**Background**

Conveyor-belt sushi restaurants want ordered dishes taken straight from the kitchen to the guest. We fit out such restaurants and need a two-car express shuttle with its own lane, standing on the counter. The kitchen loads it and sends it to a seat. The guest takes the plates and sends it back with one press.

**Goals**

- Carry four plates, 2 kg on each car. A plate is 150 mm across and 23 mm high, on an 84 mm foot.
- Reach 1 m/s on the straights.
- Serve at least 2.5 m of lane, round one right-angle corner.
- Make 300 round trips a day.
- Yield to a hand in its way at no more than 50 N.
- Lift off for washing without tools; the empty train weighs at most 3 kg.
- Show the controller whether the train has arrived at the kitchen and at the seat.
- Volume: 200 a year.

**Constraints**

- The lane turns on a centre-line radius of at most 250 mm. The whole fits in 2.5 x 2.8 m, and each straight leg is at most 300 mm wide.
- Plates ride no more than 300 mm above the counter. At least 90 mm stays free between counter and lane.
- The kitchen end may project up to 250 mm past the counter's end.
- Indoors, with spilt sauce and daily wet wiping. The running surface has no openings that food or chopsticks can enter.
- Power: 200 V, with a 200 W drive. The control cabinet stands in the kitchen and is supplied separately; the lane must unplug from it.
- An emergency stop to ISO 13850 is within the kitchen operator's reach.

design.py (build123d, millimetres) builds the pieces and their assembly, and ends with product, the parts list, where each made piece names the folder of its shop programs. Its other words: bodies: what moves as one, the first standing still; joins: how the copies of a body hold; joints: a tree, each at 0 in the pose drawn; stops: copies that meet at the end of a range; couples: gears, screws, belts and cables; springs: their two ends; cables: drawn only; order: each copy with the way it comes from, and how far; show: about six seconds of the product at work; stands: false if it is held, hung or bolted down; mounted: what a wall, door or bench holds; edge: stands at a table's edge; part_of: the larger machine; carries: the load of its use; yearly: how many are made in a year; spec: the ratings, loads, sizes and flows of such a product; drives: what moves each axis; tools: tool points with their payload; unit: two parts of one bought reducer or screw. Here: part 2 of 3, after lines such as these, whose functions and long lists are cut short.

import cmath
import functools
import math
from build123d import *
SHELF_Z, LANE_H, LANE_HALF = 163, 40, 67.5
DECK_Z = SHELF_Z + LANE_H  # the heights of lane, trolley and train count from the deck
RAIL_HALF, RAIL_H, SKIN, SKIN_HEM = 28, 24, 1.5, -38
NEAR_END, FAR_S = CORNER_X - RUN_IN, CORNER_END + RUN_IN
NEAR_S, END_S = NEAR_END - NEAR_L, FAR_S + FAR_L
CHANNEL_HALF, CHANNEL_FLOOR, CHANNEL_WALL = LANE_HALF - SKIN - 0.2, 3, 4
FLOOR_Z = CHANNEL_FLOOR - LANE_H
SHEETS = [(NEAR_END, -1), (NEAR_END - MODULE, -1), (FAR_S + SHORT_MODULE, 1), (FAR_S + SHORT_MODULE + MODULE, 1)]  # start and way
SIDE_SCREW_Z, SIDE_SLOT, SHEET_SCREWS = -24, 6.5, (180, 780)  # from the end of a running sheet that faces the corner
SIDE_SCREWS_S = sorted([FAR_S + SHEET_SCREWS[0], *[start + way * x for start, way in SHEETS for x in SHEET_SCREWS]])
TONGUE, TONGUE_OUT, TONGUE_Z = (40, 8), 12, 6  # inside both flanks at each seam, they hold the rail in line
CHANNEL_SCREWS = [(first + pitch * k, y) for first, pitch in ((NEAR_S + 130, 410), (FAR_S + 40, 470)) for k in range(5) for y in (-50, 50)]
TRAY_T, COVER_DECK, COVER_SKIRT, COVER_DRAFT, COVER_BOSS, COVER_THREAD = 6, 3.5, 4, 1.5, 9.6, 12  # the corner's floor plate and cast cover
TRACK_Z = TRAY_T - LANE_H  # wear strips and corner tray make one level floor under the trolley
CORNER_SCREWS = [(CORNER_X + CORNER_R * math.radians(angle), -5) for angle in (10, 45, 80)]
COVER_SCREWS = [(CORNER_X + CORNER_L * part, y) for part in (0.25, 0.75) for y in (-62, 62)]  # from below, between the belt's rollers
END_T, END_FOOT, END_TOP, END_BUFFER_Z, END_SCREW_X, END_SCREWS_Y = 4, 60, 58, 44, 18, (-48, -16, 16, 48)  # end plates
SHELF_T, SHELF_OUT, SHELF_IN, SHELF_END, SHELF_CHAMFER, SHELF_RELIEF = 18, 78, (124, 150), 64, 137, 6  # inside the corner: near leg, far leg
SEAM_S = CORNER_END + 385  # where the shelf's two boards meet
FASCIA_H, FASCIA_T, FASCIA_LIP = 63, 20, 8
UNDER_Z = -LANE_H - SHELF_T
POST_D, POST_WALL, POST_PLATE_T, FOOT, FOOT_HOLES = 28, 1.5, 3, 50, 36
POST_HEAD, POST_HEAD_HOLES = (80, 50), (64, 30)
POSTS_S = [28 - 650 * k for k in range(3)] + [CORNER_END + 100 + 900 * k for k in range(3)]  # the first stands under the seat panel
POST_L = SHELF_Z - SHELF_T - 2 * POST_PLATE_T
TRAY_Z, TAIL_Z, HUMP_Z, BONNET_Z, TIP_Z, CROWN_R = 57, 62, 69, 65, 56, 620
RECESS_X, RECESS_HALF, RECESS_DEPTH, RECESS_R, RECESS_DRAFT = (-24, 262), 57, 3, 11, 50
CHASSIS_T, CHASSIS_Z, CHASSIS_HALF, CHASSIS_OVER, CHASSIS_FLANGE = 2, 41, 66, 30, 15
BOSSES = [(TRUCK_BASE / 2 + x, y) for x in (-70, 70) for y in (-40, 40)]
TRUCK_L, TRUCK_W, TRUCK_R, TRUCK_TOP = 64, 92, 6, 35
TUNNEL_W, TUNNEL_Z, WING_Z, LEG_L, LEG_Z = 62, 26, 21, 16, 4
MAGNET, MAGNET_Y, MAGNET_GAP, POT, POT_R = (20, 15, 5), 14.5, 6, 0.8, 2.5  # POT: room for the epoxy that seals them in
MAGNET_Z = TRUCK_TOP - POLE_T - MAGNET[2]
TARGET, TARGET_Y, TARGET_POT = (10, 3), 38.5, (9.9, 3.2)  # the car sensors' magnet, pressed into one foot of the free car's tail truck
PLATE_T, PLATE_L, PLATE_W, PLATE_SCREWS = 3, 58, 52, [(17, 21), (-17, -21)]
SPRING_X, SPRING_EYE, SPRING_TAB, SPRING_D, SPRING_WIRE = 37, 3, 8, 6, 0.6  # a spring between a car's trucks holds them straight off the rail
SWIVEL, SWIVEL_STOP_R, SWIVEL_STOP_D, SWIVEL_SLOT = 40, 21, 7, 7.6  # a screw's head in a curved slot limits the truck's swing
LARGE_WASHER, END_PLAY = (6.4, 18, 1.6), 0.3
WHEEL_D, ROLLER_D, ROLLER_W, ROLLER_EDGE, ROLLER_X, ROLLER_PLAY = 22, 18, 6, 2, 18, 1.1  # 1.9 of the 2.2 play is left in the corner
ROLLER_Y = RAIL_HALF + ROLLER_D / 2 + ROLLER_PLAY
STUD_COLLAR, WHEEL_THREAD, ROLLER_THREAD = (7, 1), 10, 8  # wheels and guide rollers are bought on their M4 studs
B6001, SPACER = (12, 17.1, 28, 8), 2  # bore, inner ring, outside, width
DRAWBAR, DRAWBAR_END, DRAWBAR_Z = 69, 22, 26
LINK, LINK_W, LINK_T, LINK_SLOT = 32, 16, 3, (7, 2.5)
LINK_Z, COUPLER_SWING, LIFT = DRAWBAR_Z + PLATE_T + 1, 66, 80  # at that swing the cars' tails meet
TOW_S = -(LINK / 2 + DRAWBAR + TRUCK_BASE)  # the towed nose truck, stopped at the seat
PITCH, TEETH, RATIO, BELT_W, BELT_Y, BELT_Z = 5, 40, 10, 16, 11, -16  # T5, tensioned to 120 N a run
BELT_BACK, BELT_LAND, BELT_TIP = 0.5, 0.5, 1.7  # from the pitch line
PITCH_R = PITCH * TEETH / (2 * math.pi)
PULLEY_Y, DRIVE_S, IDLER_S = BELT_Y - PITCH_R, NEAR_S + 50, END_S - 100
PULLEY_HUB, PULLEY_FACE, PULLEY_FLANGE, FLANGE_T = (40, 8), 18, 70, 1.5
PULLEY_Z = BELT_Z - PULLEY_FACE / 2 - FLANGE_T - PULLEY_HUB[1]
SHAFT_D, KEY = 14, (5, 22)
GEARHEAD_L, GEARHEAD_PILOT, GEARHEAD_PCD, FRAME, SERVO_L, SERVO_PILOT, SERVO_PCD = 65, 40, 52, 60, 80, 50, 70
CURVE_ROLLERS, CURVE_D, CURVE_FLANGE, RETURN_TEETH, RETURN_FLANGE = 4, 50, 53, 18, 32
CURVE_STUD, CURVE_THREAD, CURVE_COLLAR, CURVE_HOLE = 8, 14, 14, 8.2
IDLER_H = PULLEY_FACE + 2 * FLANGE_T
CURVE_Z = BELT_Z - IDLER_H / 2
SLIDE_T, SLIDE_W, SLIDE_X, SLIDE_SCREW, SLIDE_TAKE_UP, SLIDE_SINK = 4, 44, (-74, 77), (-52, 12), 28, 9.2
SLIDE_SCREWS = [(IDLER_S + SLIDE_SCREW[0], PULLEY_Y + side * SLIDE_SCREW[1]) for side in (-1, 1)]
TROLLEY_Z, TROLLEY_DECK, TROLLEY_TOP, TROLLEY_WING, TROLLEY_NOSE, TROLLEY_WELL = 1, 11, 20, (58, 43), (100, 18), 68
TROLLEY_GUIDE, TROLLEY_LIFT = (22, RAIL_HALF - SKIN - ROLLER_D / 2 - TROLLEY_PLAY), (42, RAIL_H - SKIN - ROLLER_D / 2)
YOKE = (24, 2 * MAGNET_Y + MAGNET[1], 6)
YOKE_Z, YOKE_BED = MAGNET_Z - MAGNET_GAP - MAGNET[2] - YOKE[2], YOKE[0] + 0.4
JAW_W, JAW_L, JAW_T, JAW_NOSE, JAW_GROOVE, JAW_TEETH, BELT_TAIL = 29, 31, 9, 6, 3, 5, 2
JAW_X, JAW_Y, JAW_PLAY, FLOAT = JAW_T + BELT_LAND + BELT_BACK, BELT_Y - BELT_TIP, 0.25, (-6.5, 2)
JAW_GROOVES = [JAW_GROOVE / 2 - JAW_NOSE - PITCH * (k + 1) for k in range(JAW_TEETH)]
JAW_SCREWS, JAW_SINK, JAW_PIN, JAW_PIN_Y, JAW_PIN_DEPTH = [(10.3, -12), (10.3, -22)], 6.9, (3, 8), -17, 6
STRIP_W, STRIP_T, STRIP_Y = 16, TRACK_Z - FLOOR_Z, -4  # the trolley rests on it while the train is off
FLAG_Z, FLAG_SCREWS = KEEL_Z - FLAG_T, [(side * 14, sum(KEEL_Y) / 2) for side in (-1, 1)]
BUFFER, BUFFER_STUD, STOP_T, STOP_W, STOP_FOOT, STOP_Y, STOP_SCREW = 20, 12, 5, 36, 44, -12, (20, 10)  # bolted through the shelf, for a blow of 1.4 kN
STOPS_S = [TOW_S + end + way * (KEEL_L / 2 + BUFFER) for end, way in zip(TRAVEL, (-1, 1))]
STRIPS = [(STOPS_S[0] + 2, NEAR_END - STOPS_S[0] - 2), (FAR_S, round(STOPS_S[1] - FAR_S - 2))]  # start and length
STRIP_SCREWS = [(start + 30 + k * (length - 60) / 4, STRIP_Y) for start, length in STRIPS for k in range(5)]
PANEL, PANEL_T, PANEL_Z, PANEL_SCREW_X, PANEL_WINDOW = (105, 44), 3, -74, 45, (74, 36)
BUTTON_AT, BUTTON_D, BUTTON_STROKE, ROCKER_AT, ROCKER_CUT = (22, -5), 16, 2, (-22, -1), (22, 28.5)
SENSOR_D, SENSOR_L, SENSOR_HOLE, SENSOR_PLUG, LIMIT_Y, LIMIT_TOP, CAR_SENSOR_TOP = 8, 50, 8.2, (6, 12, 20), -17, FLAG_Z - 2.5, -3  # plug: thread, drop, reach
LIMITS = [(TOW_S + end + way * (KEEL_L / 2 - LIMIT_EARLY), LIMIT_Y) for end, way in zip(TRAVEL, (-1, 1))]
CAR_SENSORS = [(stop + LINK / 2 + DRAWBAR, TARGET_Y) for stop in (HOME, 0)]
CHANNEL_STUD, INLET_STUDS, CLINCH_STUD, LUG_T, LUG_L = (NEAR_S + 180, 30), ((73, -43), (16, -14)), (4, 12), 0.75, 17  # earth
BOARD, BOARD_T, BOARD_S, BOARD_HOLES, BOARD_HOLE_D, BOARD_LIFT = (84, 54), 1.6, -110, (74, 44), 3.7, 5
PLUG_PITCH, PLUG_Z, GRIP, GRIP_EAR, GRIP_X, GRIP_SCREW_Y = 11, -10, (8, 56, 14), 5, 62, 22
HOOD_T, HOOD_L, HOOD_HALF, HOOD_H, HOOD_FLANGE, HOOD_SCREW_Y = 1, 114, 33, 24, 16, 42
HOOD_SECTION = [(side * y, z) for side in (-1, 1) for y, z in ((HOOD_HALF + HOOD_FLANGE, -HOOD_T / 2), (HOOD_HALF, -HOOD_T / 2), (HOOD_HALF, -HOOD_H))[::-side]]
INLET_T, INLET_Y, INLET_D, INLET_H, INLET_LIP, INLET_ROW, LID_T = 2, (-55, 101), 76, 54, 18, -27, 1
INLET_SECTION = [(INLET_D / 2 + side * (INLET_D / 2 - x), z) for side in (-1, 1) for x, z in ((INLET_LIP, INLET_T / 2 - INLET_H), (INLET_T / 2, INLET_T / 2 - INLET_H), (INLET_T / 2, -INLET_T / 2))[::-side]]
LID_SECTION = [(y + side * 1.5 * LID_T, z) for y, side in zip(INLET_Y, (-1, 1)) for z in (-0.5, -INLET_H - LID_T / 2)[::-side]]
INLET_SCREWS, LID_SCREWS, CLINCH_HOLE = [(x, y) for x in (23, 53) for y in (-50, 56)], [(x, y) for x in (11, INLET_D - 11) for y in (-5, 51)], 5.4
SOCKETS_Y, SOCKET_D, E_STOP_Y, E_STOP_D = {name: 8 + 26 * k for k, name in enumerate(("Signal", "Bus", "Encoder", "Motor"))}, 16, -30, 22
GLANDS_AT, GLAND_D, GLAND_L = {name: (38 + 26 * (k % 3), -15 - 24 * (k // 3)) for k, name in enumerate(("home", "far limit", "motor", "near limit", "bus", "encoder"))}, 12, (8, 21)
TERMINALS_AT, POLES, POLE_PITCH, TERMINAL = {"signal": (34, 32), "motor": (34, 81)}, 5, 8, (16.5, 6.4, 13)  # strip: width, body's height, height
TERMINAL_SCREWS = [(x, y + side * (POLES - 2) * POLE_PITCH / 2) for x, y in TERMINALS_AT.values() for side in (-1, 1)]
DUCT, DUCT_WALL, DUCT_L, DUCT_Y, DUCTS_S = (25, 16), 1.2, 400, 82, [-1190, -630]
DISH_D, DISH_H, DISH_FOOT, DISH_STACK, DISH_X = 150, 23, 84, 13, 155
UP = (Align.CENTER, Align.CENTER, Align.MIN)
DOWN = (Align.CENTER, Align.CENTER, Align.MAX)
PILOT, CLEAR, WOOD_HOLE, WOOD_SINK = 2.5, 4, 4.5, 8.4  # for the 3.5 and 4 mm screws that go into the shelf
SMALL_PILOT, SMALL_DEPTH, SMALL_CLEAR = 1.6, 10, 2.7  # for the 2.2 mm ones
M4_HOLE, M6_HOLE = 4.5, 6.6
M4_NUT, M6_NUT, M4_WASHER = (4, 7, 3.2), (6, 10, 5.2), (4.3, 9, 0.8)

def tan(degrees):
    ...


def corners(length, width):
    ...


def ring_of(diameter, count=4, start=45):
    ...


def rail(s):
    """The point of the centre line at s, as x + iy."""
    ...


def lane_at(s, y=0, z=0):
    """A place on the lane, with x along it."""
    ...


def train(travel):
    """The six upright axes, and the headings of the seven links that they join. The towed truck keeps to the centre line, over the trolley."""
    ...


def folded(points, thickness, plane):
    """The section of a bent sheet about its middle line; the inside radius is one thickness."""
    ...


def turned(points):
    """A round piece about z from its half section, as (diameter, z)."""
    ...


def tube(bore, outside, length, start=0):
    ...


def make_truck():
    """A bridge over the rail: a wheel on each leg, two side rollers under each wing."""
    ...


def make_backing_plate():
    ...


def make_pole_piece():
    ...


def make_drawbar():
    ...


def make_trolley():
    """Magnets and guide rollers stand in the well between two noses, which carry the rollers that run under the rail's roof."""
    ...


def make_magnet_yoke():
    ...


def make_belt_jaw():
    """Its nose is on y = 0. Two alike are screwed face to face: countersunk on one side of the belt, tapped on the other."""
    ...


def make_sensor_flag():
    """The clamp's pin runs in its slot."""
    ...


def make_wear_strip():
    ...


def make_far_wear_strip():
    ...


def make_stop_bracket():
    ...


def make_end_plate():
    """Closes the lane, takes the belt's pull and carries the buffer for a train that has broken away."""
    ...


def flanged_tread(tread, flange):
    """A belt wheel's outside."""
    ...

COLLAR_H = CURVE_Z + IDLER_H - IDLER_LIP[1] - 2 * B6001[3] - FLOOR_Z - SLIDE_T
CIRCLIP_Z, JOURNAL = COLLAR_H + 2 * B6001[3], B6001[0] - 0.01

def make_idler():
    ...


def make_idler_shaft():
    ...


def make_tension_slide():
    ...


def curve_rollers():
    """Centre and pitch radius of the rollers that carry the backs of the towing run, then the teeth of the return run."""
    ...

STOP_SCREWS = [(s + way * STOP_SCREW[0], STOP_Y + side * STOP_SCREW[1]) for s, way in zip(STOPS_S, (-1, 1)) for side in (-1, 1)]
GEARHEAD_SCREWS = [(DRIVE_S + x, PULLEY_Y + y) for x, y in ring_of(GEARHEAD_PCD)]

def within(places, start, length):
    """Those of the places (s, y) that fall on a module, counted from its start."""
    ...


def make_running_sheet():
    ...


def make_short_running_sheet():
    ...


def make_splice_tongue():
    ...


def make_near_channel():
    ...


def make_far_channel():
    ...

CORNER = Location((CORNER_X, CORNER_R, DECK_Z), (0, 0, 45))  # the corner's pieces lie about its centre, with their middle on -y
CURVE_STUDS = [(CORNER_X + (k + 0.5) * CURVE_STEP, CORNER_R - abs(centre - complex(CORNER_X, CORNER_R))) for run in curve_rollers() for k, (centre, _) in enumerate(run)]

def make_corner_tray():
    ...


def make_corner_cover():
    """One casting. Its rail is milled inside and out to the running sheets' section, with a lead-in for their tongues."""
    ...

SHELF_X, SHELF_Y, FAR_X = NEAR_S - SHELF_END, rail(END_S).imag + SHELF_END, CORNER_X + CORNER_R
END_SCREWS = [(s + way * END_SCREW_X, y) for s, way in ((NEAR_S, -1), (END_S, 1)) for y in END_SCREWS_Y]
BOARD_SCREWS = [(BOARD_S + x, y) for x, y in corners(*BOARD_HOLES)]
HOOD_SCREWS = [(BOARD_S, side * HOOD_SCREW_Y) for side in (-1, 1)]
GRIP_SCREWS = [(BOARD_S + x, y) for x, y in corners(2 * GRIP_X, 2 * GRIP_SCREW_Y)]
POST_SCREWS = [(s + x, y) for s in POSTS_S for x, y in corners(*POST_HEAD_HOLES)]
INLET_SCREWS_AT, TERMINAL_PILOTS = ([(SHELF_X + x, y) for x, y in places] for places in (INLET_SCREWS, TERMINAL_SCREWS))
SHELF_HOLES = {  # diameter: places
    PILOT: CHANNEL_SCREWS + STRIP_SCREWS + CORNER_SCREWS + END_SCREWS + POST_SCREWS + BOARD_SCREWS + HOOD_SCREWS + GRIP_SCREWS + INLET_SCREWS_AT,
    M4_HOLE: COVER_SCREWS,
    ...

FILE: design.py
def shelf_edge(inset, end=SHELF_Y):
    """The fascias' line, inset from their faces: along the outside of the corner, then back along its inside."""
    out, near, far, cut = SHELF_OUT - inset, SHELF_IN[0] - inset, SHELF_IN[1] - inset, SHELF_CHAMFER - inset * (1 - tan(22.5))
    return [(SHELF_X, -out), (FAR_X + out - cut, -out), (FAR_X + out, cut - out), (FAR_X + out, end), (FAR_X - far, end), (FAR_X - far, near), (SHELF_X, near)]


FAR_SHELF_L = END_S + SHELF_END - SEAM_S
NEAR_SHELF_HOLES = {d: [tuple(lane_at(s, y).position)[:2] for s, y in places if s < SEAM_S] for d, places in SHELF_HOLES.items()}
FAR_SHELF_HOLES = {d: holes for d, places in SHELF_HOLES.items() if (holes := within(places, SEAM_S, FAR_SHELF_L))}


def make_shelf():
    with BuildPart() as shelf:
        with BuildSketch():
            Polygon(*shelf_edge(FASCIA_LIP, rail(SEAM_S).imag), align=None)
            with Locations(Pos(*shelf_edge(FASCIA_LIP)[5]) * Rot(0, 0, 135) * Pos(SHELF_RELIEF - 0.1, 0)):
                Circle(SHELF_RELIEF, mode=Mode.SUBTRACT)  # relief for the inner fascias' mitre
            for diameter, places in NEAR_SHELF_HOLES.items():
                with Locations(*places):
                    Circle(diameter / 2, mode=Mode.SUBTRACT)
        extrude(amount=SHELF_T)
        with Locations(*TERMINAL_PILOTS):
            Cylinder(SMALL_PILOT / 2, SMALL_DEPTH, align=UP, mode=Mode.SUBTRACT)
    return shelf.part


def make_far_shelf():
    with BuildPart() as shelf:
        with BuildSketch():
            with Locations((0, FASCIA_LIP - SHELF_OUT)):
                Rectangle(FAR_SHELF_L, SHELF_OUT + SHELF_IN[1] - 2 * FASCIA_LIP, align=Align.MIN)
            for diameter, places in FAR_SHELF_HOLES.items():
                with Locations(*places):
                    Circle(diameter / 2, mode=Mode.SUBTRACT)
        extrude(amount=SHELF_T)
    return shelf.part


FASCIAS = {"Front": (0, 0, 22.5), "Corner": (1, 22.5, 22.5), "Side": (2, 22.5, 0), "Inner side": (4, 0, -45), "Inner front": (5, -45, 0)}  # edge, mitres


def fascia_line(name):
    start, end = (complex(*shelf_edge(0)[FASCIAS[name][0] + k]) for k in (0, 1))
    return start, end - start


def fascia(name):
    """Its face lies along x on y = 0, its top on z = 0; the shelf is glued into its rebate."""
    length, (_, first, last) = abs(fascia_line(name)[1]), FASCIAS[name]
    with BuildPart() as board:
        with BuildSketch():
            Polygon((0, 0), (length, 0), (length - FASCIA_T * tan(last), FASCIA_T), (FASCIA_T * tan(first), FASCIA_T), align=None)
        extrude(amount=-FASCIA_H)
        with Locations((length / 2, FASCIA_LIP, 0)):
            Box(2 * length, FASCIA_T, SHELF_T, align=(Align.CENTER, Align.MIN, Align.MAX), mode=Mode.SUBTRACT)
    return board.part


PANEL_HOLES = [(side * PANEL_SCREW_X - SHELF_X, PANEL_Z + LANE_H) for side in (-1, 1)]


def fascia_window():
    """The room behind the seat panel."""
    with BuildSketch() as window:
        with Locations((-SHELF_X, PANEL_Z + LANE_H)):
            RectangleRounded(*PANEL_WINDOW, 6)
    return window.sketch


def make_front_fascia():
    with BuildPart() as board:
        add(fascia("Front"))
        with BuildSketch(Plane.XZ):
            add(fascia_window())
            with Locations(*PANEL_HOLES):
                Circle(M4_HOLE / 2)
        extrude(amount=-FASCIA_T, mode=Mode.SUBTRACT)
    return board.part


def make_corner_fascia():
    return fascia("Corner")


def make_side_fascia():
    return fascia("Side")


def make_inner_side_fascia():
    return fascia("Inner side")


def make_inner_front_fascia():
    return fascia("Inner front")


def make_post():
    return turned([(POST_D, 0), (POST_D, POST_L), (POST_D - 2 * POST_WALL, POST_L), (POST_D - 2 * POST_WALL, 0)])


def post_plate(size, holes):
    with BuildPart() as plate:
        with BuildSketch():
            RectangleRounded(*size, 3)
            with Locations((0, 0), *corners(*holes)):  # the middle one vents the weld
                Circle(CLEAR / 2, mode=Mode.SUBTRACT)
        extrude(amount=POST_PLATE_T)
    return plate.part


def make_post_foot():
    return post_plate((FOOT, FOOT), (FOOT_HOLES, FOOT_HOLES))


def make_post_head():
    return post_plate(POST_HEAD, POST_HEAD_HOLES)


# ---------------------------------------------------------------- electrics


def make_seat_panel():
    with BuildPart() as panel:
        with BuildSketch():
            RectangleRounded(*PANEL, 2)
            with Locations(BUTTON_AT):
                Circle(BUTTON_D / 2 + 0.1, mode=Mode.SUBTRACT)
            with Locations(ROCKER_AT):
                Rectangle(*ROCKER_CUT, mode=Mode.SUBTRACT)
            with GridLocations(2 * PANEL_SCREW_X, 0, 2, 1):
                Circle(M4_HOLE / 2, mode=Mode.SUBTRACT)
        extrude(amount=PANEL_T)
    return panel.part


def make_seat_board():
    with BuildPart() as board:
        with BuildSketch():
            Rectangle(*BOARD)
            with Locations(*corners(*BOARD_HOLES)):
                Circle(BOARD_HOLE_D / 2, mode=Mode.SUBTRACT)
        extrude(amount=BOARD_T)
    return board.part


def make_board_hood():
    with BuildPart() as hood:
        extrude(folded(HOOD_SECTION, HOOD_T, Plane.YZ), amount=HOOD_L / 2, both=True)
        with GridLocations(0, 2 * HOOD_SCREW_Y, 1, 2):
            Cylinder(CLEAR / 2, HOOD_T, align=DOWN, mode=Mode.SUBTRACT)
    return hood.part


def make_inlet_panel():
    """Front with sockets and stop button, top, back with glands, and two lips for the cover."""
    with BuildPart() as panel:
        extrude(folded(INLET_SECTION, INLET_T, Plane.XZ.offset(-INLET_Y[0])), amount=INLET_Y[1] - INLET_Y[0], dir=(0, 1, 0))
        with BuildSketch(Plane.YZ):
            with Locations(*[(y, INLET_ROW) for y in SOCKETS_Y.values()]):
                Circle(SOCKET_D / 2 + 0.1)
            with Locations((E_STOP_Y, INLET_ROW)):
                Circle(E_STOP_D / 2 + 0.15)
            with Locations(INLET_STUDS[0]):
                Circle(CLINCH_STUD[0] / 2)
        extrude(amount=INLET_T, mode=Mode.SUBTRACT)
        with BuildSketch(Plane.YZ.offset(INLET_D)):
            with Locations(*GLANDS_AT.values()):
                Circle(GLAND_D / 2 + 0.1)
            with Locations(INLET_STUDS[1]):
                Circle(CLINCH_STUD[0] / 2)
        extrude(amount=-INLET_T, mode=Mode.SUBTRACT)
        for diameter, places, z in ((CLEAR, INLET_SCREWS, 0), (SMALL_CLEAR, TERMINAL_SCREWS, 0), (CLINCH_HOLE, LID_SCREWS, INLET_T - INLET_H)):
            with Locations(*[(x, y, z) for x, y in places]):
                Cylinder(diameter / 2, INLET_T, align=DOWN, mode=Mode.SUBTRACT)
    return panel.part


def make_inlet_cover():
    with BuildPart() as cover:
        extrude(folded(LID_SECTION, LID_T, Plane.YZ), amount=INLET_D, dir=(1, 0, 0))
        with Locations(*[(x, y, -INLET_H) for x, y in LID_SCREWS]):
            Cylinder(M4_HOLE / 2, LID_T, align=DOWN, mode=Mode.SUBTRACT)
    return cover.part


def make_cable_duct():
    with BuildPart() as duct:
        with BuildSketch(Plane.YZ):
            Rectangle(*DUCT)
            offset(amount=-DUCT_WALL, mode=Mode.SUBTRACT)
        extrude(amount=DUCT_L)
    return duct.part


# ---------------------------------------------------------------- bought parts, to their catalogue sizes


def screw(d, length, head, key):
    """head: its half section from the shank outward and up; key: the hexagon socket, or 0 for a cross recess."""
    top = head[-1][1]
    with BuildPart() as part:
        add(turned([(0, -length), (0.78 * d, -length), (d, 0.12 * d - length), *head, (0, top)]))
        with BuildSketch(Plane.XY.offset(top)):
            if key:
                RegularPolygon(key / 2, 6, major_radius=False)
            else:
                for turn in (0, 90):
                    Rectangle(d, 0.22 * d, rotation=turn)
        extrude(amount=-0.4 * d, mode=Mode.SUBTRACT)
    return part.part


def button_screw(d, length):
    head, high, key = {3: (5.7, 1.65, 2), 4: (7.6, 2.2, 2.5), 5: (9.5, 2.75, 3), 6: (10.5, 3.3, 4)}[d]
    return screw(d, length, [(d, 0), (head, 0), (head, 0.15 * high), (0.85 * head, 0.55 * high), (0.5 * head, high)], key)


def cap_screw(d, length, head=7, key=3):
    return screw(d, length, [(d, 0), (head, 0), (head, 0.9 * d), (0.9 * head, d)], key)


def hexagon_bolt(d, length, flats, high):
    with BuildPart() as bolt:
        with BuildSketch():
            RegularPolygon(flats / 2, 6, major_radius=False)
        extrude(amount=high)
        Cylinder(d / 2, length, align=DOWN)
        chamfer(bolt.edges().sort_by(Axis.Z)[0], 0.1 * d)
    return bolt.part


def tapping_screw(d, length):
    return screw(d, length, [(d, 0), (1.9 * d, 0), (1.9 * d, 0.45 * d), (1.3 * d, 0.8 * d)], 0)


def sunk_screw(d, length, head, key):
    return screw(d, length, [(d, (d - head) / 2), (head, 0)], key)


def nut(d, flats, high):
    with BuildPart() as part:
        with BuildSketch():
            RegularPolygon(flats / 2, 6, major_radius=False)
            Circle(d / 2, mode=Mode.SUBTRACT)
        extrude(amount=high)
    return part.part


def e_clip(groove, outside):
    with BuildPart() as clip:
        with BuildSketch():
            Circle(outside / 2)
            Circle(groove / 2, mode=Mode.SUBTRACT)
            Rectangle(outside, 0.83 * groove, align=(Align.MIN, Align.CENTER), mode=Mode.SUBTRACT)
        extrude(amount=0.7)
    return clip.part


def circlip():
    with BuildPart() as ring:
        with BuildSketch():
            with Locations((0, 0.4)):
                Circle(7.2)
            with Locations((-3.3, -7), (3.3, -7)):
                Circle(1.9)
                Circle(0.85, mode=Mode.SUBTRACT)
            Circle(11.5 / 2, mode=Mode.SUBTRACT)
            Rectangle(3.3, 12, align=(Align.CENTER, Align.MAX), mode=Mode.SUBTRACT)
        extrude(amount=1)
    return ring.part


def inner_ring(size):
    return tube(size[0], size[1], size[3])


def outer_ring(size):
    """With its balls, and seals that lie 0.3 below its faces."""
    _, inner, outside, width = size
    lip = outside - (outside - inner) / 3
    return turned([(inner + 0.1, 0.3), (lip, 0.3), (lip, 0), (outside, 0), (outside, width), (lip, width), (lip, width - 0.3), (inner + 0.1, width - 0.3)])


def block(*size):
    with BuildPart() as part:
        Box(*size, align=UP)
    return part.part


def dowel(d, length):
    return turned([(0, 0), (d - 0.4, 0), (d, 0.2), (d, length - 0.2), (d - 0.4, length), (0, length)])


def buffer():
    return turned([(0, -BUFFER_STUD), (6, -BUFFER_STUD), (6, 0), (BUFFER, 0), (BUFFER, BUFFER - 1), (BUFFER - 2, BUFFER), (0, BUFFER)])


def end_plug():
    """Closes the kitchen end plate's spare hole; the plate's outer face is on z = 0."""
    return turned([(0, -END_T - 2), (M6_HOLE - 1, -END_T - 2), (M6_HOLE + 0.4, -END_T), (M6_HOLE - 0.2, -END_T), (M6_HOLE - 0.2, 0), (10, 0), (10, 1.5), (0, 1.5)])


def stud(d, thread, collar, top):
    """A roller's stud and inner ring, as one: the thread lies below the seat, on z = 0, and the key goes in at the top."""
    return screw(d, thread, [(d, 0), (collar, 0), (collar, top)], {4: 2.5, 8: 5}[d])


def roller_stud(thread):
    return stud(4, thread, STUD_COLLAR[0], STUD_COLLAR[1] + ROLLER_W)


def roller_tyre(d):
    """With its outer ring; the round edges lead it onto the rail."""
    with BuildPart() as tyre:
        add(tube(STUD_COLLAR[0] + 0.1, d, ROLLER_W, STUD_COLLAR[1]))
        fillet([e for e in tyre.edges().filter_by(GeomType.CIRCLE) if e.radius > d / 2 - 0.1], ROLLER_EDGE)
    return tyre.part


def curve_stud():
    return stud(CURVE_STUD, CURVE_THREAD, CURVE_COLLAR, CURVE_Z + IDLER_H - TRACK_Z)


def curve_roller():
    return turned([*flanged_tread(CURVE_D, CURVE_FLANGE), (CURVE_COLLAR + 0.1, IDLER_H), (CURVE_COLLAR + 0.1, 0)])


def toothed_tread(teeth, flange):
    """A T5 wheel between its flanges, with a groove on x."""
    outside = PITCH * teeth / (2 * math.pi) - BELT_LAND - 0.05
    with BuildPart() as part:
        with Locations((0, 0, 0), (0, 0, FLANGE_T + PULLEY_FACE)):
            Cylinder(flange / 2, FLANGE_T, align=UP)
        with BuildSketch(Plane.XY.offset(FLANGE_T)):
            Circle(outside)
            with PolarLocations(outside, teeth):
                Polygon((0.3, 1.7), (-1.95, 0.9), (-1.95, -0.9), (0.3, -1.7), align=None, mode=Mode.SUBTRACT)
        extrude(amount=PULLEY_FACE)
    return part.part


def return_idler():
    with BuildPart() as part:
        add(toothed_tread(RETURN_TEETH, RETURN_FLANGE))
        Cylinder(CURVE_COLLAR / 2 + 0.05, IDLER_H, align=UP, mode=Mode.SUBTRACT)
    return part.part


def centring_spring(length):
    """Along x, between the middles of the eyes that it hangs in."""
    loop = (SPRING_D - SPRING_WIRE) / 2
    reach = math.sqrt((loop - SPRING_WIRE / 2) ** 2 - (PLATE_T / 2) ** 2) + SPRING_EYE / 2  # from an eye to its loop's middle
    with BuildPart() as spring:
        add(Rot(0, 90, 0) * tube(SPRING_D - 2 * SPRING_WIRE, SPRING_D, length - 2 * (reach + loop), reach + loop))
        with Locations(*[Location((x, 0, 0), (90, 0, 0)) for x in (reach, length - reach)]):
            Torus(loop, SPRING_WIRE / 2)
        with Locations(*[Location((x, 0, 0), (90, 0, 0)) for x in (reach + loop, length - reach - loop)]):
            Box(SPRING_WIRE + 0.2, SPRING_WIRE + 0.2, 2 * loop)
    return spring.part


@functools.cache
def belt_bends():
    """From the clamp up the lane and back, all that the belt turns on: centre, pitch radius, heading in, and turn (left is positive)."""
    towing, returning = curve_rollers()
    idler, drive = (complex(*tuple(lane_at(s, PULLEY_Y).position)[:2]) for s in (IDLER_S, DRIVE_S))
    step, nose = math.pi / 2 / CURVE_ROLLERS, JAW_NOSE + BELT_TIP
    first, last = [(complex(TOW_S + side * (nose + BELT_BACK), BELT_Y - nose), nose, -math.pi / 2) for side in (1, -1)]
    wheels = [first, *[(*w, step) for w in towing], (idler, PITCH_R, -math.pi), *[(*w, -step) for w in returning[::-1]], (drive, PITCH_R, -math.pi), last]
    return [(centre, radius, math.pi / 2 + sum(w[2] for w in wheels[:k]), turn) for k, (centre, radius, turn) in enumerate(wheels)]


def on_wheel(bend, part, out):
    """The point that lies part of the way round a bend, and out from the pitch line toward the belt's back."""
    centre, radius, heading, turn = bend
    return centre + cmath.rect(out - math.copysign(radius, turn), heading + part * turn + math.pi / 2)


@functools.cache
def belt_marks():
    """How far along the pitch line each bend begins and ends."""
    bends, marks, gone = belt_bends(), [], 0
    for before, bend in zip([None, *bends], bends):
        gone += abs(on_wheel(bend, 0, 0) - on_wheel(before, 1, 0)) if before else 0
        marks.append((gone, gone := gone + abs(bend[1] * bend[3])))
    return marks


def belt_point(along, out):
    bend, (start, end) = next(pair for pair in zip(belt_bends(), belt_marks()) if along <= pair[1][1])
    return on_wheel(bend, max(along - start, 0) / (end - start), out) + cmath.rect(min(along - start, 0), bend[2])


BELT_L, FIRST_TOOTH = belt_marks()[-1][1], JAW_GROOVE / 2
BELT_TEETH = round((BELT_L - 2 * FIRST_TOOTH) / PITCH) + 1
TEETH_AT = [FIRST_TOOTH + k * (BELT_L - 2 * FIRST_TOOTH) / (BELT_TEETH - 1) for k in range(BELT_TEETH)]
TOOTH = [(-1.3, BELT_LAND), (-0.9, BELT_TIP), (0.9, BELT_TIP), (1.3, BELT_LAND)]  # along, in from the pitch line


def in_mesh(k):
    """The turn that brings a groove of the belt's k-th bend onto a tooth."""
    tooth = next(along for along in TEETH_AT if along >= belt_marks()[k][0])
    return Rot(0, 0, math.degrees(cmath.phase(belt_point(tooth, 0) - belt_bends()[k][0])))


def belt():
    """The loop, as far as the jaws' noses, where its backs meet."""
    xy = lambda point: (point.real, point.imag)
    bends = belt_bends()
    spans = [(0.2, 1), *[(0, 1)] * (len(bends) - 2), (0, 0.8)]
    arcs = [[xy(on_wheel(bend, part, BELT_BACK)) for part in (a, (a + b) / 2, b)] for bend, (a, b) in zip(bends, spans)]
    with BuildLine() as back:
        for arc, following in zip(arcs, arcs[1:] + arcs[:1]):
            ThreePointArc(*arc)
            Line(arc[-1], following[0])
    teeth = [xy(belt_point(tooth + along, -depth)) for tooth in TEETH_AT for along, depth in TOOTH]
    return Solid.extrude(Face(back.wire(), [Wire.make_polygon(teeth)]), (0, 0, BELT_W))


def belt_end(start, length):
    """A stretch that lies in a jaw or stands out behind it, drawn in the jaw's place."""
    teeth = [(y + along, JAW_T + BELT_LAND - depth) for y in (JAW_GROOVES[-1] - PITCH, *JAW_GROOVES[::-1]) if start < -y < start + length for along, depth in TOOTH]
    with BuildPart() as end:
        with BuildSketch(Plane.YZ):
            Polygon((-start - length, JAW_X), (-start - length, JAW_T), *teeth, (-start, JAW_T), (-start, JAW_X), align=None)
        extrude(amount=BELT_W / 2, both=True)
    return end.part


def pulley():
    """The set screws point along x, over the keyway, and along y."""
    hub, hub_l = PULLEY_HUB
    with BuildPart() as part:
        Cylinder(hub / 2, hub_l, align=UP)
        with Locations((0, 0, hub_l)):
            add(toothed_tread(TEETH, PULLEY_FLANGE))
        with BuildSketch():
            Circle(SHAFT_D / 2)
            Rectangle(SHAFT_D / 2 + 2.3, KEY[0], align=(Align.MIN, Align.CENTER))
        extrude(amount=hub_l + IDLER_H, mode=Mode.SUBTRACT)
        for turn in (0, 90):
            with Locations(Location((0, 0, hub_l / 2), (0, 0, turn)) * Rot(0, 90, 0)):
                Cylinder(5 / 2, hub, align=UP, mode=Mode.SUBTRACT)
    return part.part


def set_screw():
    with BuildPart() as part:
        Cylinder(5 / 2, 10, align=DOWN)
        with BuildSketch():
            RegularPolygon(2.5 / 2, 6, major_radius=False)
        extrude(amount=-3, mode=Mode.SUBTRACT)
    return part.part


def gearhead_case():
    """Output face on z = 0; below it the round gear case, then the square motor adapter."""
    with BuildPart() as case:
        Cylinder(GEARHEAD_PILOT / 2, 3, align=UP)
        Cylinder(FRAME / 2, GEARHEAD_L, align=DOWN)
        with BuildSketch(Plane.XY.offset(-GEARHEAD_L)):
            RectangleRounded(FRAME, FRAME, 4)
        extrude(amount=22)
        add(turned([(0, 3), (17.1, 3), (17.1, -5), (44, -5), (44, -34), (24.2, -34), (24.2, -45), (40, -45), (40, 4 - GEARHEAD_L), (SERVO_PILOT + 0.04, 4 - GEARHEAD_L), (SERVO_PILOT + 0.04, -GEARHEAD_L), (0, -GEARHEAD_L)]), mode=Mode.SUBTRACT)
        with Locations(*ring_of(GEARHEAD_PCD)):
            Cylinder(5 / 2, 10, align=DOWN, mode=Mode.SUBTRACT)
        with Locations(*[(x, y, -GEARHEAD_L) for x, y in ring_of(SERVO_PCD)]):
            Cylinder(4 / 2, 12, align=UP, mode=Mode.SUBTRACT)
        with Locations(HUB_SCREW):
            Cylinder(8 / 2, FRAME, align=UP, mode=Mode.SUBTRACT)
    return case.part


KEY_Z = 6  # above the gearhead's face


def gearhead_output():
    with BuildPart() as shaft:
        add(turned([(0, -32), (43.8, -32), (43.8, -5.1), (17, -5.1), (17, PULLEY_Z + LANE_H), (SHAFT_D, PULLEY_Z + LANE_H), (SHAFT_D, 34.5), (SHAFT_D - 1, 35), (0, 35)]))
        with Locations((SHAFT_D / 2 - 0.5, 0, KEY_Z)):
            Box(KEY[0], KEY[0], KEY[1], align=UP, mode=Mode.SUBTRACT)
    return shaft.part


HUB_SCREW = Pos(11, 4, -53) * Rot(-90, 0, 0)


def gearhead_input():
    """The sun wheel's shaft, with the slit hub that grips the motor's."""
    with BuildPart() as hub:
        add(turned([(0, -32.2), (30, -32.2), (30, -33.9), (24, -33.9), (24, -46), (36, -46), (36, -60), (SHAFT_D, -60), (SHAFT_D, -34.5), (0, -34.5)]))
        with Locations((0, 0, -60)):
            Box(FRAME, 1.5, 22, align=(Align.MIN, Align.CENTER, Align.MIN), mode=Mode.SUBTRACT)
        with Locations(HUB_SCREW):
            Cylinder(7.5 / 2, FRAME, align=UP, mode=Mode.SUBTRACT)
            Cylinder(4.5 / 2, 4, align=DOWN, mode=Mode.SUBTRACT)
            Cylinder(4 / 2, FRAME, align=DOWN, mode=Mode.SUBTRACT)
    return hub.part


SERVO_LEADS = (-40, -68)  # motor and encoder, below the flange


def servo_case():
    """Flange face on z = 0; the body's corners are cut back for the screws, and the encoder sits in its end."""
    with BuildPart() as case:
        Cylinder(SERVO_PILOT / 2, 3, align=UP)
        with BuildSketch():
            RectangleRounded(FRAME, FRAME, 4)
            with Locations(*ring_of(SERVO_PCD)):
                Circle(4.5 / 2, mode=Mode.SUBTRACT)
        extrude(amount=-7)
        with BuildSketch() as body:
            Rectangle(FRAME, FRAME)
            chamfer(body.vertices(), 18)
        extrude(amount=-SERVO_L)
        with Locations(*[(0, FRAME / 2, z) for z in SERVO_LEADS]):
            Box(18, 12, 14)
        add(turned([(0, 3), (SHAFT_D + 0.1, 3), (SHAFT_D + 0.1, -10), (32.4, -10), (32.4, -50), (10.1, -50), (10.1, -70), (0, -70)]), mode=Mode.SUBTRACT)
    return case.part


def servo_rotor():
    return turned([(0, 30), (SHAFT_D - 1, 30), (SHAFT_D, 29.5), (SHAFT_D, -10.1), (32, -10.1), (32, -49.9), (10, -49.9), (10, -69), (0, -69)])


def sensor():
    return turned([(0, 0), (SENSOR_D - 1, 0), (SENSOR_D, -0.5), (SENSOR_D, -SENSOR_L), (0, -SENSOR_L)])


def sensor_plug():
    """An angled M8 cable socket: the sensor's end is on z = 0, and the cable leaves along x."""
    thread, drop, reach = SENSOR_PLUG
    with BuildPart() as plug:
        add(turned([(0, 0), (SENSOR_D, 0), (SENSOR_D, thread), (10, thread), (10, -3), (9, -3), (9, -drop - 4.5), (0, -drop - 4.5)]))
        with Locations(Location((0, 0, -drop), (0, 90, 0))):
            Cone(4, 3, reach, align=UP)
    return plug.part


def gland():
    """With its dome nut; the panel's face is on z = 0."""
    thread, high = GLAND_L
    with BuildPart() as part:
        add(turned([(7, -thread), (GLAND_D - 1, -thread), (GLAND_D, 0.5 - thread), (GLAND_D, high - 8), (14.5, high - 8), (14.5, high - 4), (10, high), (7, high)]))
        with Locations((0, 0, 0), (0, 0, 6)):
            add(nut(GLAND_D, 15, 5))
    return part.part


def terminal_strip():
    """The row runs along y, and the wires go in along x."""
    width, body, high = TERMINAL
    with BuildPart() as strip:
        Box(5, POLES * POLE_PITCH - 3, 2.5, align=UP)
        with GridLocations(0, POLE_PITCH, 1, POLES):
            Box(width, POLE_PITCH - 1, body, align=UP)
            with GridLocations(width / 2, 0, 2, 1):
                Cylinder(3, high, align=UP)
                with Locations((0, 0, high)):
                    Hole(2.2, 1.5)
            with GridLocations(width, 0, 2, 1), Locations((0, 0, body / 2)):
                Cylinder(2.2, 4, rotation=(0, 90, 0), mode=Mode.SUBTRACT)
        with GridLocations(0, POLE_PITCH, 1, POLES - 1):
            Cylinder(SMALL_CLEAR / 2, high, align=UP, mode=Mode.SUBTRACT)
    return strip.part


def cord_grip():
    with BuildPart() as grip:
        Box(GRIP[0], GRIP[1], GRIP_EAR, align=DOWN)
        Box(GRIP[0], 3 * PLUG_PITCH, GRIP[2], align=DOWN)
        with GridLocations(0, 2 * GRIP_SCREW_Y, 1, 2):
            Hole(CLEAR / 2)
        with Locations(*[(0, k * PLUG_PITCH, PLUG_Z) for k in (-1, 0, 1)]):
            Cylinder(4 / 2, GRIP[0], rotation=(0, 90, 0), mode=Mode.SUBTRACT)
    return grip.part


def button_body():
    with BuildPart() as body:
        add(turned([(0, -26), (14, -26), (14, -15), (BUTTON_D, -15), (BUTTON_D, 0), (18, 0), (18, 1.2), (16.4, 2), (12.2, 2), (12.2, -2), (13.6, -2), (13.6, -5), (0, -5)]))
        with Locations(*[(x, y, -26) for x, y in corners(7, 6)]):
            Box(0.5, 2.8, 7, align=DOWN)
    return body.part


def button_lens():
    with BuildPart() as lens:
        add(turned([(0, -3), (13.4, -3), (13.4, -2), (12, -2), (12, 5), (0, 5)]))
        fillet(lens.edges().sort_by(Axis.Z)[-1], 1.5)
    return lens.part


def rocker_housing():
    across, along = ROCKER_CUT
    with BuildPart() as housing:
        with BuildSketch():
            RectangleRounded(25, 31, 1)
        extrude(amount=2.2)
        Box(across - 0.3, along - 0.3, 17, align=DOWN)
        with BuildSketch(Plane.YZ):  # snap wedges
            Polygon((along / 2 - 0.2, -PANEL_T), (along / 2 + 0.55, -PANEL_T - 0.4), (along / 2 - 0.2, -11), align=None)
            mirror(about=Plane.YZ)
        extrude(amount=5, both=True)
        Box(across - 1.8, along - 2.3, 6, mode=Mode.SUBTRACT)
        with Locations((0, 0, -17), (0, 8, -17)):
            Box(6.3, 0.8, 9, align=DOWN)
    return housing.part


def rocker():
    with BuildPart() as part:
        with BuildSketch(Plane.YZ):
            Polygon((-13, -3), (13, -3), (13, 6), (0, 3), (-13, 2.5), align=None)
        extrude(amount=10, both=True)
    return part.part


def socket(pins):
    """M12 inlet with pins and potted leads, mounted from the rear: the panel's back is on z = 0."""
    with BuildPart() as part:
        add(turned([(0, -13), (SOCKET_D - 2, -13), (SOCKET_D - 2, -3), (20, -3), (20, 0), (SOCKET_D, 0), (SOCKET_D, 7), (12, 7), (12, 16), (10, 16), (10, 7), (0, 7)]))
        with Locations(*[(x, y, 7) for x, y in ring_of(5.5, pins)]):
            Cylinder(0.5, 6, align=UP)
        with Locations((0, 4.7, 7)):  # coding
            Box(0.9, 1.2, 8, align=UP)
    return part.part


def earth_lug():
    """Its sleeve points along x."""
    with BuildPart() as lug:
        with BuildSketch():
            Circle(8 / 2)
            Rectangle(8, 2.8, align=(Align.MIN, Align.CENTER))
            Circle(4.3 / 2, mode=Mode.SUBTRACT)
        extrude(amount=LUG_T)
        with BuildSketch(Plane.YZ.offset(LUG_L)):
            with Locations((0, 4.3 / 2)):
                Circle(4.3 / 2)
        extrude(amount=-10)
    return lug.part


def cable_clip():
    with BuildPart() as clip:
        Box(18, DUCT[0], 1.5, align=DOWN)
        with BuildSketch(Plane.YZ):
            with Locations((0, -DUCT[1] / 2 + 0.5)):
                RectangleRounded(DUCT[0] - 1, DUCT[1] - 2, 3)
                offset(amount=-DUCT_WALL, mode=Mode.SUBTRACT)
        extrude(amount=4, both=True)
    return clip.part


def e_stop_body():
    return turned([(0, -13), (E_STOP_D, -13), (E_STOP_D, 0), (29.5, 0), (29.5, 10), (27.5, 11), (18.3, 11), (18.3, 5), (0, 5)])


def e_stop_head():
    with BuildPart() as head:
        add(turned([(0, 10), (18, 10), (18, 20), (40, 20), (40, 39), (0, 39)]))
        fillet(head.edges().group_by(Axis.Z)[-1], 9)
    return head.part


def e_stop_contacts():
    with BuildPart() as contacts:
        with Locations((0, 0, -13)):
            Box(29.5, 29.5, 6, align=DOWN)
            with GridLocations(0, 10, 1, 2):
                Box(38, 9.7, 34, align=DOWN)
    return contacts.part


def dish():
    well = DISH_FOOT + 6
    with BuildPart() as part:
        with BuildSketch(Plane.XZ):
            with BuildLine():
                Polyline((well / 2, DISH_STACK), (0, DISH_STACK), (0, DISH_STACK - 3), (DISH_FOOT / 2 - 3, DISH_STACK - 3), (DISH_FOOT / 2 - 3, 0), (DISH_FOOT / 2, 0), (DISH_FOOT / 2 + 1, DISH_STACK - 3))
                TangentArc((DISH_FOOT / 2 + 1, DISH_STACK - 3), (DISH_D / 2, DISH_H - 2), tangent=(1, 0.1))
                Line((DISH_D / 2, DISH_H - 2), (DISH_D / 2 - 1, DISH_H))
                TangentArc((well / 2, DISH_STACK), (DISH_D / 2 - 1, DISH_H), tangent=(1, 0.1))
            make_face()
        revolve(axis=Axis.Z)
    return part.part


def rice():
    with BuildPart() as part:
        Box(50, 24, 17, align=UP)
        fillet(part.edges(), 7)
    return part.part


def tuna():
    with BuildPart() as part:
        with BuildSketch(Plane.XZ):
            with BuildLine():
                FilletPolyline((-41, 12), (-27, 19.5), (27, 19.5), (41, 10), radius=25)
            trace(line_width=5)
        extrude(amount=14, both=True)
        with BuildSketch():
            SlotOverall(82, 27)
        extrude(amount=DISH_H, mode=Mode.INTERSECT)
    return part.part


# ---------------------------------------------------------------- places

FLIP, ABOUT = Rot(180, 0, 0), Rot(0, 0, 180)
TO_X, FROM_X, TO_Y, FROM_Y = Rot(0, 90, 0), Rot(0, -90, 0), Rot(-90, 0, 0), Rot(90, 0, 0)  # turn a piece's z that way
SIDES = ((1, TO_Y), (-1, FROM_Y))
AXES, HEADINGS = train(0)


def link_at(axis, link):
    return Location((AXES[axis].real, AXES[axis].imag, DECK_Z), (0, 0, HEADINGS[link]))


CARS = [link_at(1, 1) * ABOUT, link_at(4, 5)]
NOSE_TRUCKS = [link_at(0, 0) * ABOUT, link_at(5, 6)]
TAIL_TRUCKS = [link_at(1, 2) * ABOUT, link_at(4, 4)]
TRUCKS = NOSE_TRUCKS + TAIL_TRUCKS
COUPLER, PINS = link_at(2, 3) * Pos(LINK / 2, 0, LINK_Z), [truck * Pos(-DRAWBAR, 0, 0) for truck in TAIL_TRUCKS]
BOSS_PLACES = [car * Pos(x, y, CHASSIS_Z + CHASSIS_T) for car in CARS for x, y in BOSSES]
SWIVEL_STOPS = [truck * Pos(SWIVEL_STOP_R, 0, TRUCK_TOP + PLATE_T) for truck in TRUCKS]
SPRING_EYES = [[(truck * Pos(x, 0, TRUCK_TOP + PLATE_T / 2)).position for truck, x in ((tail, SPRING_X), (nose, -SPRING_X))] for tail, nose in zip(TAIL_TRUCKS, NOSE_TRUCKS)]
SPRING_L = sum((end - start).length for start, end in SPRING_EYES) / 2
TROLLEY = lane_at(TOW_S)
JAWS = [TROLLEY * Pos(side * JAW_X, JAW_Y, BELT_Z) * turn for side, turn in ((-1, TO_X), (1, FROM_X))]

TRUCK_MAGNETS = [NOSE_TRUCKS[0] * Pos(0, side * MAGNET_Y, MAGNET_Z) for side in (-1, 1)]  # only the towed truck has them
MAGNETS = TRUCK_MAGNETS + [TROLLEY * Pos(0, side * MAGNET_Y, YOKE_Z + YOKE[2]) for side in (-1, 1)]

# Each wheel or roller has a seat: the face that its stud is screwed against, with z along the stud.
WHEEL_SEATS = [truck * Pos(0, side * TRUCK_W / 2, WHEEL_D / 2) * turn for truck in TRUCKS for side, turn in SIDES]
GUIDE_SEATS = [truck * Pos(x, y, WING_Z) * FLIP for truck in TRUCKS for x, y in corners(2 * ROLLER_X, 2 * ROLLER_Y)]
GUIDE_SEATS += [TROLLEY * Pos(x, y, TROLLEY_DECK) for x, y in corners(2 * TROLLEY_GUIDE[0], 2 * TROLLEY_GUIDE[1])]
GUIDE_SEATS += [TROLLEY * Pos(x, y, TROLLEY_LIFT[1]) * (TO_Y if y > 0 else FROM_Y) for x, y in corners(2 * TROLLEY_LIFT[0], TROLLEY_NOSE[1])]
CURVE_SEATS = [lane_at(s, y, TRACK_Z) for s, y in CURVE_STUDS]
RETURN_WHEELS = [Pos(centre.real, centre.imag, DECK_Z + CURVE_Z) * in_mesh(2 * CURVE_ROLLERS + 1 - k) for k, (centre, _) in enumerate(curve_rollers()[1])]

GEARHEAD, SLIDE = lane_at(DRIVE_S, PULLEY_Y, -LANE_H), lane_at(IDLER_S, PULLEY_Y)
SERVO = GEARHEAD * Pos(0, 0, -GEARHEAD_L)
OUTPUT = GEARHEAD * in_mesh(2 * CURVE_ROLLERS + 2)
PULLEY = OUTPUT * Pos(0, 0, PULLEY_Z + LANE_H)
SET_SCREWS = [PULLEY * Rot(0, 0, turn) * Pos(SHAFT_D / 2 + proud + 10, 0, PULLEY_HUB[1] / 2) * TO_X for turn, proud in ((0, 2), (90, 0))]
IDLER_POST = SLIDE * Pos(0, 0, FLOOR_Z + SLIDE_T)
IDLER_BEARINGS = [IDLER_POST * Pos(0, 0, COLLAR_H + k * B6001[3]) for k in (0, 1)]
STOPS = [lane_at(STOPS_S[0], STOP_Y) * ABOUT, lane_at(STOPS_S[1], STOP_Y)]
ENDS = [lane_at(NEAR_S) * ABOUT, lane_at(END_S)]
BUFFERS = [stop * Pos(0, 0, BELT_Z) * FROM_X for stop in STOPS] + [end * Pos(0, 0, END_BUFFER_Z) * FROM_X for end in ENDS]
BUFFER_NUTS = [place * Pos(0, 0, -plate) * FLIP for place, plate in zip(BUFFERS, (STOP_T, STOP_T, END_T, END_T))]
JACK_NUTS = [lane_at(s, PULLEY_Y, BELT_Z) * FROM_X for s in (END_S, IDLER_S + SLIDE_X[1] - SLIDE_T)]
UNDER_STOPS, UNDER_COVER = ([lane_at(s, y, UNDER_Z) * FLIP for s, y in places] for places in (STOP_SCREWS, COVER_SCREWS))
SHEET_PLACES = [lane_at(start) * Rot(0, 0, 90 - 90 * way) for start, way in SHEETS] + [lane_at(FAR_S)]  # the short one is the last
TONGUES = [sheet * Pos(TONGUE[0] / 2 - TONGUE_OUT, side * (SKIN - RAIL_HALF), TONGUE_Z) * turn for sheet in SHEET_PLACES for side, turn in SIDES]
SIDE_SCREWS = [lane_at(s, side * LANE_HALF, SIDE_SCREW_Z) * turn for s in SIDE_SCREWS_S for side, turn in SIDES]
POSTS = [lane_at(s, 0, -DECK_Z) for s in POSTS_S]
FOOT_SCREWS = [post * Pos(x, y, POST_PLATE_T) for post in POSTS for x, y in corners(FOOT_HOLES, FOOT_HOLES)]

SENSORS = [lane_at(s, y, top) for places, top in ((LIMITS, LIMIT_TOP), (CAR_SENSORS, CAR_SENSOR_TOP)) for s, y in places]
SENSOR_NUTS = [lane_at(s, y, -LANE_H) * FLIP for s, y in LIMITS + CAR_SENSORS] + [lane_at(s, y, FLOOR_Z) for s, y in CAR_SENSORS]
SENSOR_PLUGS = [place * Pos(0, 0, -SENSOR_L) * Rot(0, 0, turn) for place, turn in zip(SENSORS, (120, 120, 150, 150))]
SEAT = lane_at(0, -SHELF_OUT - PANEL_T, PANEL_Z) * FROM_Y
BUTTON, ROCKER = SEAT * Pos(*BUTTON_AT), SEAT * Pos(*ROCKER_AT)
PANEL_SCREWS = [SEAT * Pos(side * PANEL_SCREW_X, 0) for side in (-1, 1)]
SEAT_BOARD = lane_at(BOARD_S, 0, UNDER_Z - BOARD_LIFT) * FLIP
INLET = lane_at(SHELF_X, 0, UNDER_Z)
SOCKETS = {name: INLET * Pos(INLET_T, y, INLET_ROW) * FROM_X for name, y in SOCKETS_Y.items()}
GLANDS = {name: INLET * Pos(INLET_D, y, z) * TO_X for name, (y, z) in GLANDS_AT.items()}
TERMINALS = {name: INLET * Pos(x, y, -INLET_T) * FLIP for name, (x, y) in TERMINALS_AT.items()}
LID_NUTS = [INLET * Pos(x, y, INLET_T - INLET_H) for x, y in LID_SCREWS]
E_STOP = INLET * Pos(0, E_STOP_Y, INLET_ROW) * FROM_X
# Earth studs, with z along the shank: two are clinched into the box, and a screw serves on the channel. Each lug lies between two nuts.
STUDS = [INLET * Pos(0, *INLET_STUDS[0]) * TO_X * Rot(0, 0, -90), INLET * Pos(INLET_D - INLET_T, *INLET_STUDS[1]) * TO_X, lane_at(*CHANNEL_STUD, FLOOR_Z) * FLIP * ABOUT]
STUD_WALLS = (INLET_T, INLET_T, CHANNEL_FLOOR)
LUGS = [place * Pos(0, 0, wall + M4_NUT[2]) for place, wall in zip(STUDS, STUD_WALLS)]
EARTH_NUTS = [lug * Pos(0, 0, z) for lug in LUGS for z in (-M4_NUT[2], LUG_T)]
DISHES = [CARS[1] * Pos(DISH_X + 2.5 * k, 0, TRAY_Z - RECESS_DEPTH + 0.1 + k * DISH_STACK) for k in (0, 1)]  # 0.1 for the formed wall's scatter
SUSHI = [DISHES[1] * Pos(0, y, DISH_STACK) for y in (-9, 21)]

# The pan-head screws that go into wood, by what they hold
PAN_SCREWS = {
    "channels": [lane_at(s, y, FLOOR_Z) for s, y in CHANNEL_SCREWS],
    "ends": [lane_at(s, y, END_T - LANE_H) for s, y in END_SCREWS],
    "posts": [lane_at(s, y, UNDER_Z - POST_PLATE_T) * FLIP for s, y in POST_SCREWS],
    "hood": [lane_at(s, y, UNDER_Z - HOOD_T) * FLIP for s, y in HOOD_SCREWS],
    "board": [lane_at(s, y, UNDER_Z - BOARD_LIFT - BOARD_T) * FLIP for s, y in BOARD_SCREWS],
    "grips": [lane_at(s, y, UNDER_Z - GRIP_EAR) * FLIP for s, y in GRIP_SCREWS],
    "inlet": [lane_at(s, y, UNDER_Z - INLET_T) * FLIP for s, y in INLET_SCREWS_AT],
}
WOOD_SCREWS = [lane_at(s, y, TRACK_Z - 0.2) for s, y in STRIP_SCREWS + CORNER_SCREWS]


def fascia_at(name):
    start, way = fascia_line(name)
    return Location((start.real, start.imag, SHELF_Z), (0, 0, math.degrees(cmath.phase(way))))


def copies(piece, places, then=Location()):
    return [place * then * piece for place in places]


if __name__ == "__main__":
    assembly = Compound(children=[
        Pos(0, 0, SHELF_Z - SHELF_T) * make_shelf(),  # Shelf-1
        lane_at(SEAM_S, 0, UNDER_Z) * make_far_shelf(),  # Far shelf-1
        fascia_at("Front") * make_front_fascia(),  # Front fascia-1
        fascia_at("Corner") * make_corner_fascia(),  # Corner fascia-1
        fascia_at("Side") * make_side_fascia(),  # Side fascia-1
        fascia_at("Inner side") * make_inner_side_fascia(),  # Inner side fascia-1
        fascia_at("Inner front") * make_inner_front_fascia(),  # Inner front fascia-1
        *copies(make_post_foot(), POSTS),  # Post foot
        *copies(make_post(), POSTS, Pos(0, 0, POST_PLATE_T)),  # Post
        *copies(make_post_head(), POSTS, Pos(0, 0, POST_PLATE_T + POST_L)),  # Post head
        *copies(tapping_screw(3.5, POST_PLATE_T), FOOT_SCREWS),  # Foot screw
        *copies(tapping_screw(3.5, 16), sum(PAN_SCREWS.values(), [])),  # Pan screw
        *copies(sunk_screw(4, 20, 8, 0), WOOD_SCREWS),  # Wood screw
        lane_at(NEAR_S) * make_near_channel(),  # Near channel-1
        lane_at(FAR_S) * make_far_channel(),  # Far channel-1
        CORNER * make_corner_tray(),  # Corner tray-1
        lane_at(STRIPS[0][0], STRIP_Y, FLOOR_Z) * make_wear_strip(),  # Wear strip-1
        lane_at(STRIPS[1][0], STRIP_Y, FLOOR_Z) * make_far_wear_strip(),  # Far wear strip-1
        *copies(make_running_sheet(), SHEET_PLACES[:-1]),  # Running sheet
        SHEET_PLACES[-1] * make_short_running_sheet(),  # Short running sheet-1
        *copies(make_splice_tongue(), TONGUES),  # Splice tongue
        *copies(tapping_screw(3.5, 9.5), SIDE_SCREWS),  # Side screw
        CORNER * make_corner_cover(),  # Corner cover-1
        *copies(tube(*M4_WASHER), UNDER_COVER),  # Cover washer
        *copies(button_screw(4, 35), UNDER_COVER, Pos(0, 0, M4_WASHER[2])),  # Cover screw
        *copies(make_end_plate(), ENDS),  # End plate
        ENDS[0] * Pos(END_T, PULLEY_Y, BELT_Z) * TO_X * end_plug(),  # End plug-1
        *copies(make_stop_bracket(), STOPS),  # Stop bracket
        *copies(button_screw(6, 35), [lane_at(s, y, FLOOR_Z + STOP_T) for s, y in STOP_SCREWS]),  # Bracket bolt
        *copies(tube(*LARGE_WASHER), UNDER_STOPS),  # Bracket washer
        *copies(nut(*M6_NUT), UNDER_STOPS, Pos(0, 0, LARGE_WASHER[2])),  # Bracket nut
        *copies(buffer(), BUFFERS),  # Buffer
        *copies(nut(*M6_NUT), BUFFER_NUTS),  # Buffer nut
        GEARHEAD * gearhead_case(),  # Gearhead case-1
        GEARHEAD * gearhead_input(),  # Gearhead input-1
        GEARHEAD * HUB_SCREW * cap_screw(4, 16),  # Hub screw-1
        OUTPUT * gearhead_output(),  # Gearhead output-1
        *copies(button_screw(5, 10), [lane_at(s, y, FLOOR_Z) for s, y in GEARHEAD_SCREWS]),  # Gearhead screw
        SERVO * servo_case(),  # Servo stator-1
        SERVO * servo_rotor(),  # Servo rotor-1
        *copies(cap_screw(4, 16), [SERVO * Pos(x, y, -7) * FLIP for x, y in ring_of(SERVO_PCD)]),  # Servo screw
        OUTPUT * Pos(SHAFT_D / 2 - 0.5, 0, KEY_Z) * block(KEY[0], *KEY),  # Key-1
        PULLEY * pulley(),  # Pulley-1
        *copies(set_screw(), SET_SCREWS),  # Set screw
        Pos(0, 0, DECK_Z + BELT_Z - BELT_W / 2) * belt(),  # Belt-1
        *copies(belt_end(JAW_NOSE, JAW_L - JAW_NOSE), JAWS),  # Belt end
        *copies(belt_end(JAW_L, BELT_TAIL), JAWS),  # Belt tail
        *copies(curve_stud(), CURVE_SEATS[:CURVE_ROLLERS]),  # Curve roller stud
        *copies(curve_roller(), CURVE_SEATS[:CURVE_ROLLERS], Pos(0, 0, CURVE_Z - TRACK_Z)),  # Curve roller
        *copies(curve_stud(), CURVE_SEATS[CURVE_ROLLERS:]),  # Return idler stud
        *copies(return_idler(), RETURN_WHEELS),  # Return idler
        *copies(nut(CURVE_STUD, 13, 6.8), CURVE_SEATS, Pos(0, 0, -TRAY_T) * FLIP),  # Stud nut
        SLIDE * make_tension_slide(),  # Tension slide-1
        IDLER_POST * make_idler_shaft(),  # Idler shaft-1
        SLIDE * Pos(0, 0, FLOOR_Z + 0.12) * FLIP * sunk_screw(4, 16, 8.96, 2.5),  # Idler screw-1
        SLIDE * Pos(0, 0, CURVE_Z + IDLER_H) * FLIP * make_idler(),  # Idler-1
        *copies(inner_ring(B6001), IDLER_BEARINGS),  # Idler inner ring
        *copies(outer_ring(B6001), IDLER_BEARINGS),  # Idler outer ring
        IDLER_POST * Pos(0, 0, CIRCLIP_Z + 0.05) * circlip(),  # Circlip-1
        *copies(button_screw(5, 16), [lane_at(s, y, FLOOR_Z + SLIDE_T) for s, y in SLIDE_SCREWS]),  # Slide screw
        *copies(nut(5, 8, 4.7), [lane_at(s, y, -LANE_H) * FLIP for s, y in SLIDE_SCREWS]),  # Slide nut
        lane_at(END_S + END_T, PULLEY_Y, BELT_Z) * TO_X * hexagon_bolt(6, 50, 10, 4),  # Jack screw-1
        *copies(nut(*M6_NUT), JACK_NUTS),  # Jack nut
        TROLLEY * make_trolley(),  # Trolley-1
        TROLLEY * Pos(0, 0, YOKE_Z) * make_magnet_yoke(),  # Magnet yoke-1
        TROLLEY * Pos(0, 0, YOKE_Z + YOKE[2]) * button_screw(4, 16),  # Yoke screw-1
        *copies(make_belt_jaw(), JAWS),  # Belt jaw
        *copies(sunk_screw(3, 16, 6.72, 2), [jaw * Pos(x, y, 0.09) * FLIP for jaw in JAWS for x, y in JAW_SCREWS]),  # Jaw screw
        JAWS[0] * Pos(JAW_W / 2 - JAW_PIN_DEPTH, JAW_PIN_Y, JAW_T / 2) * TO_X * dowel(*JAW_PIN),  # Jaw pin-1
        TROLLEY * make_sensor_flag(),  # Sensor flag-1
        *copies(sunk_screw(3, 10, 6.72, 2), [TROLLEY * Pos(x, y, FLAG_Z + 0.09) * FLIP for x, y in FLAG_SCREWS]),  # Flag screw
        *copies(block(*MAGNET), MAGNETS),  # Magnet
        *copies(make_pole_piece(), TRUCK_MAGNETS, Pos(0, 0, MAGNET[2])),  # Pole piece
        TAIL_TRUCKS[1] * Pos(0, TARGET_Y, LEG_Z + TARGET_POT[1] - TARGET[1]) * dowel(*TARGET),  # Sensor magnet-1
        *copies(roller_stud(WHEEL_THREAD), WHEEL_SEATS),  # Wheel stud
        *copies(roller_tyre(WHEEL_D), WHEEL_SEATS),  # Wheel
        *copies(roller_stud(ROLLER_THREAD), GUIDE_SEATS),  # Guide roller stud
        *copies(roller_tyre(ROLLER_D), GUIDE_SEATS),  # Guide roller
        *copies(make_truck(), TRUCKS),  # Truck
        *copies(make_backing_plate(), NOSE_TRUCKS, Pos(0, 0, TRUCK_TOP)),  # Backing plate
        *copies(make_drawbar(), TAIL_TRUCKS),  # Drawbar
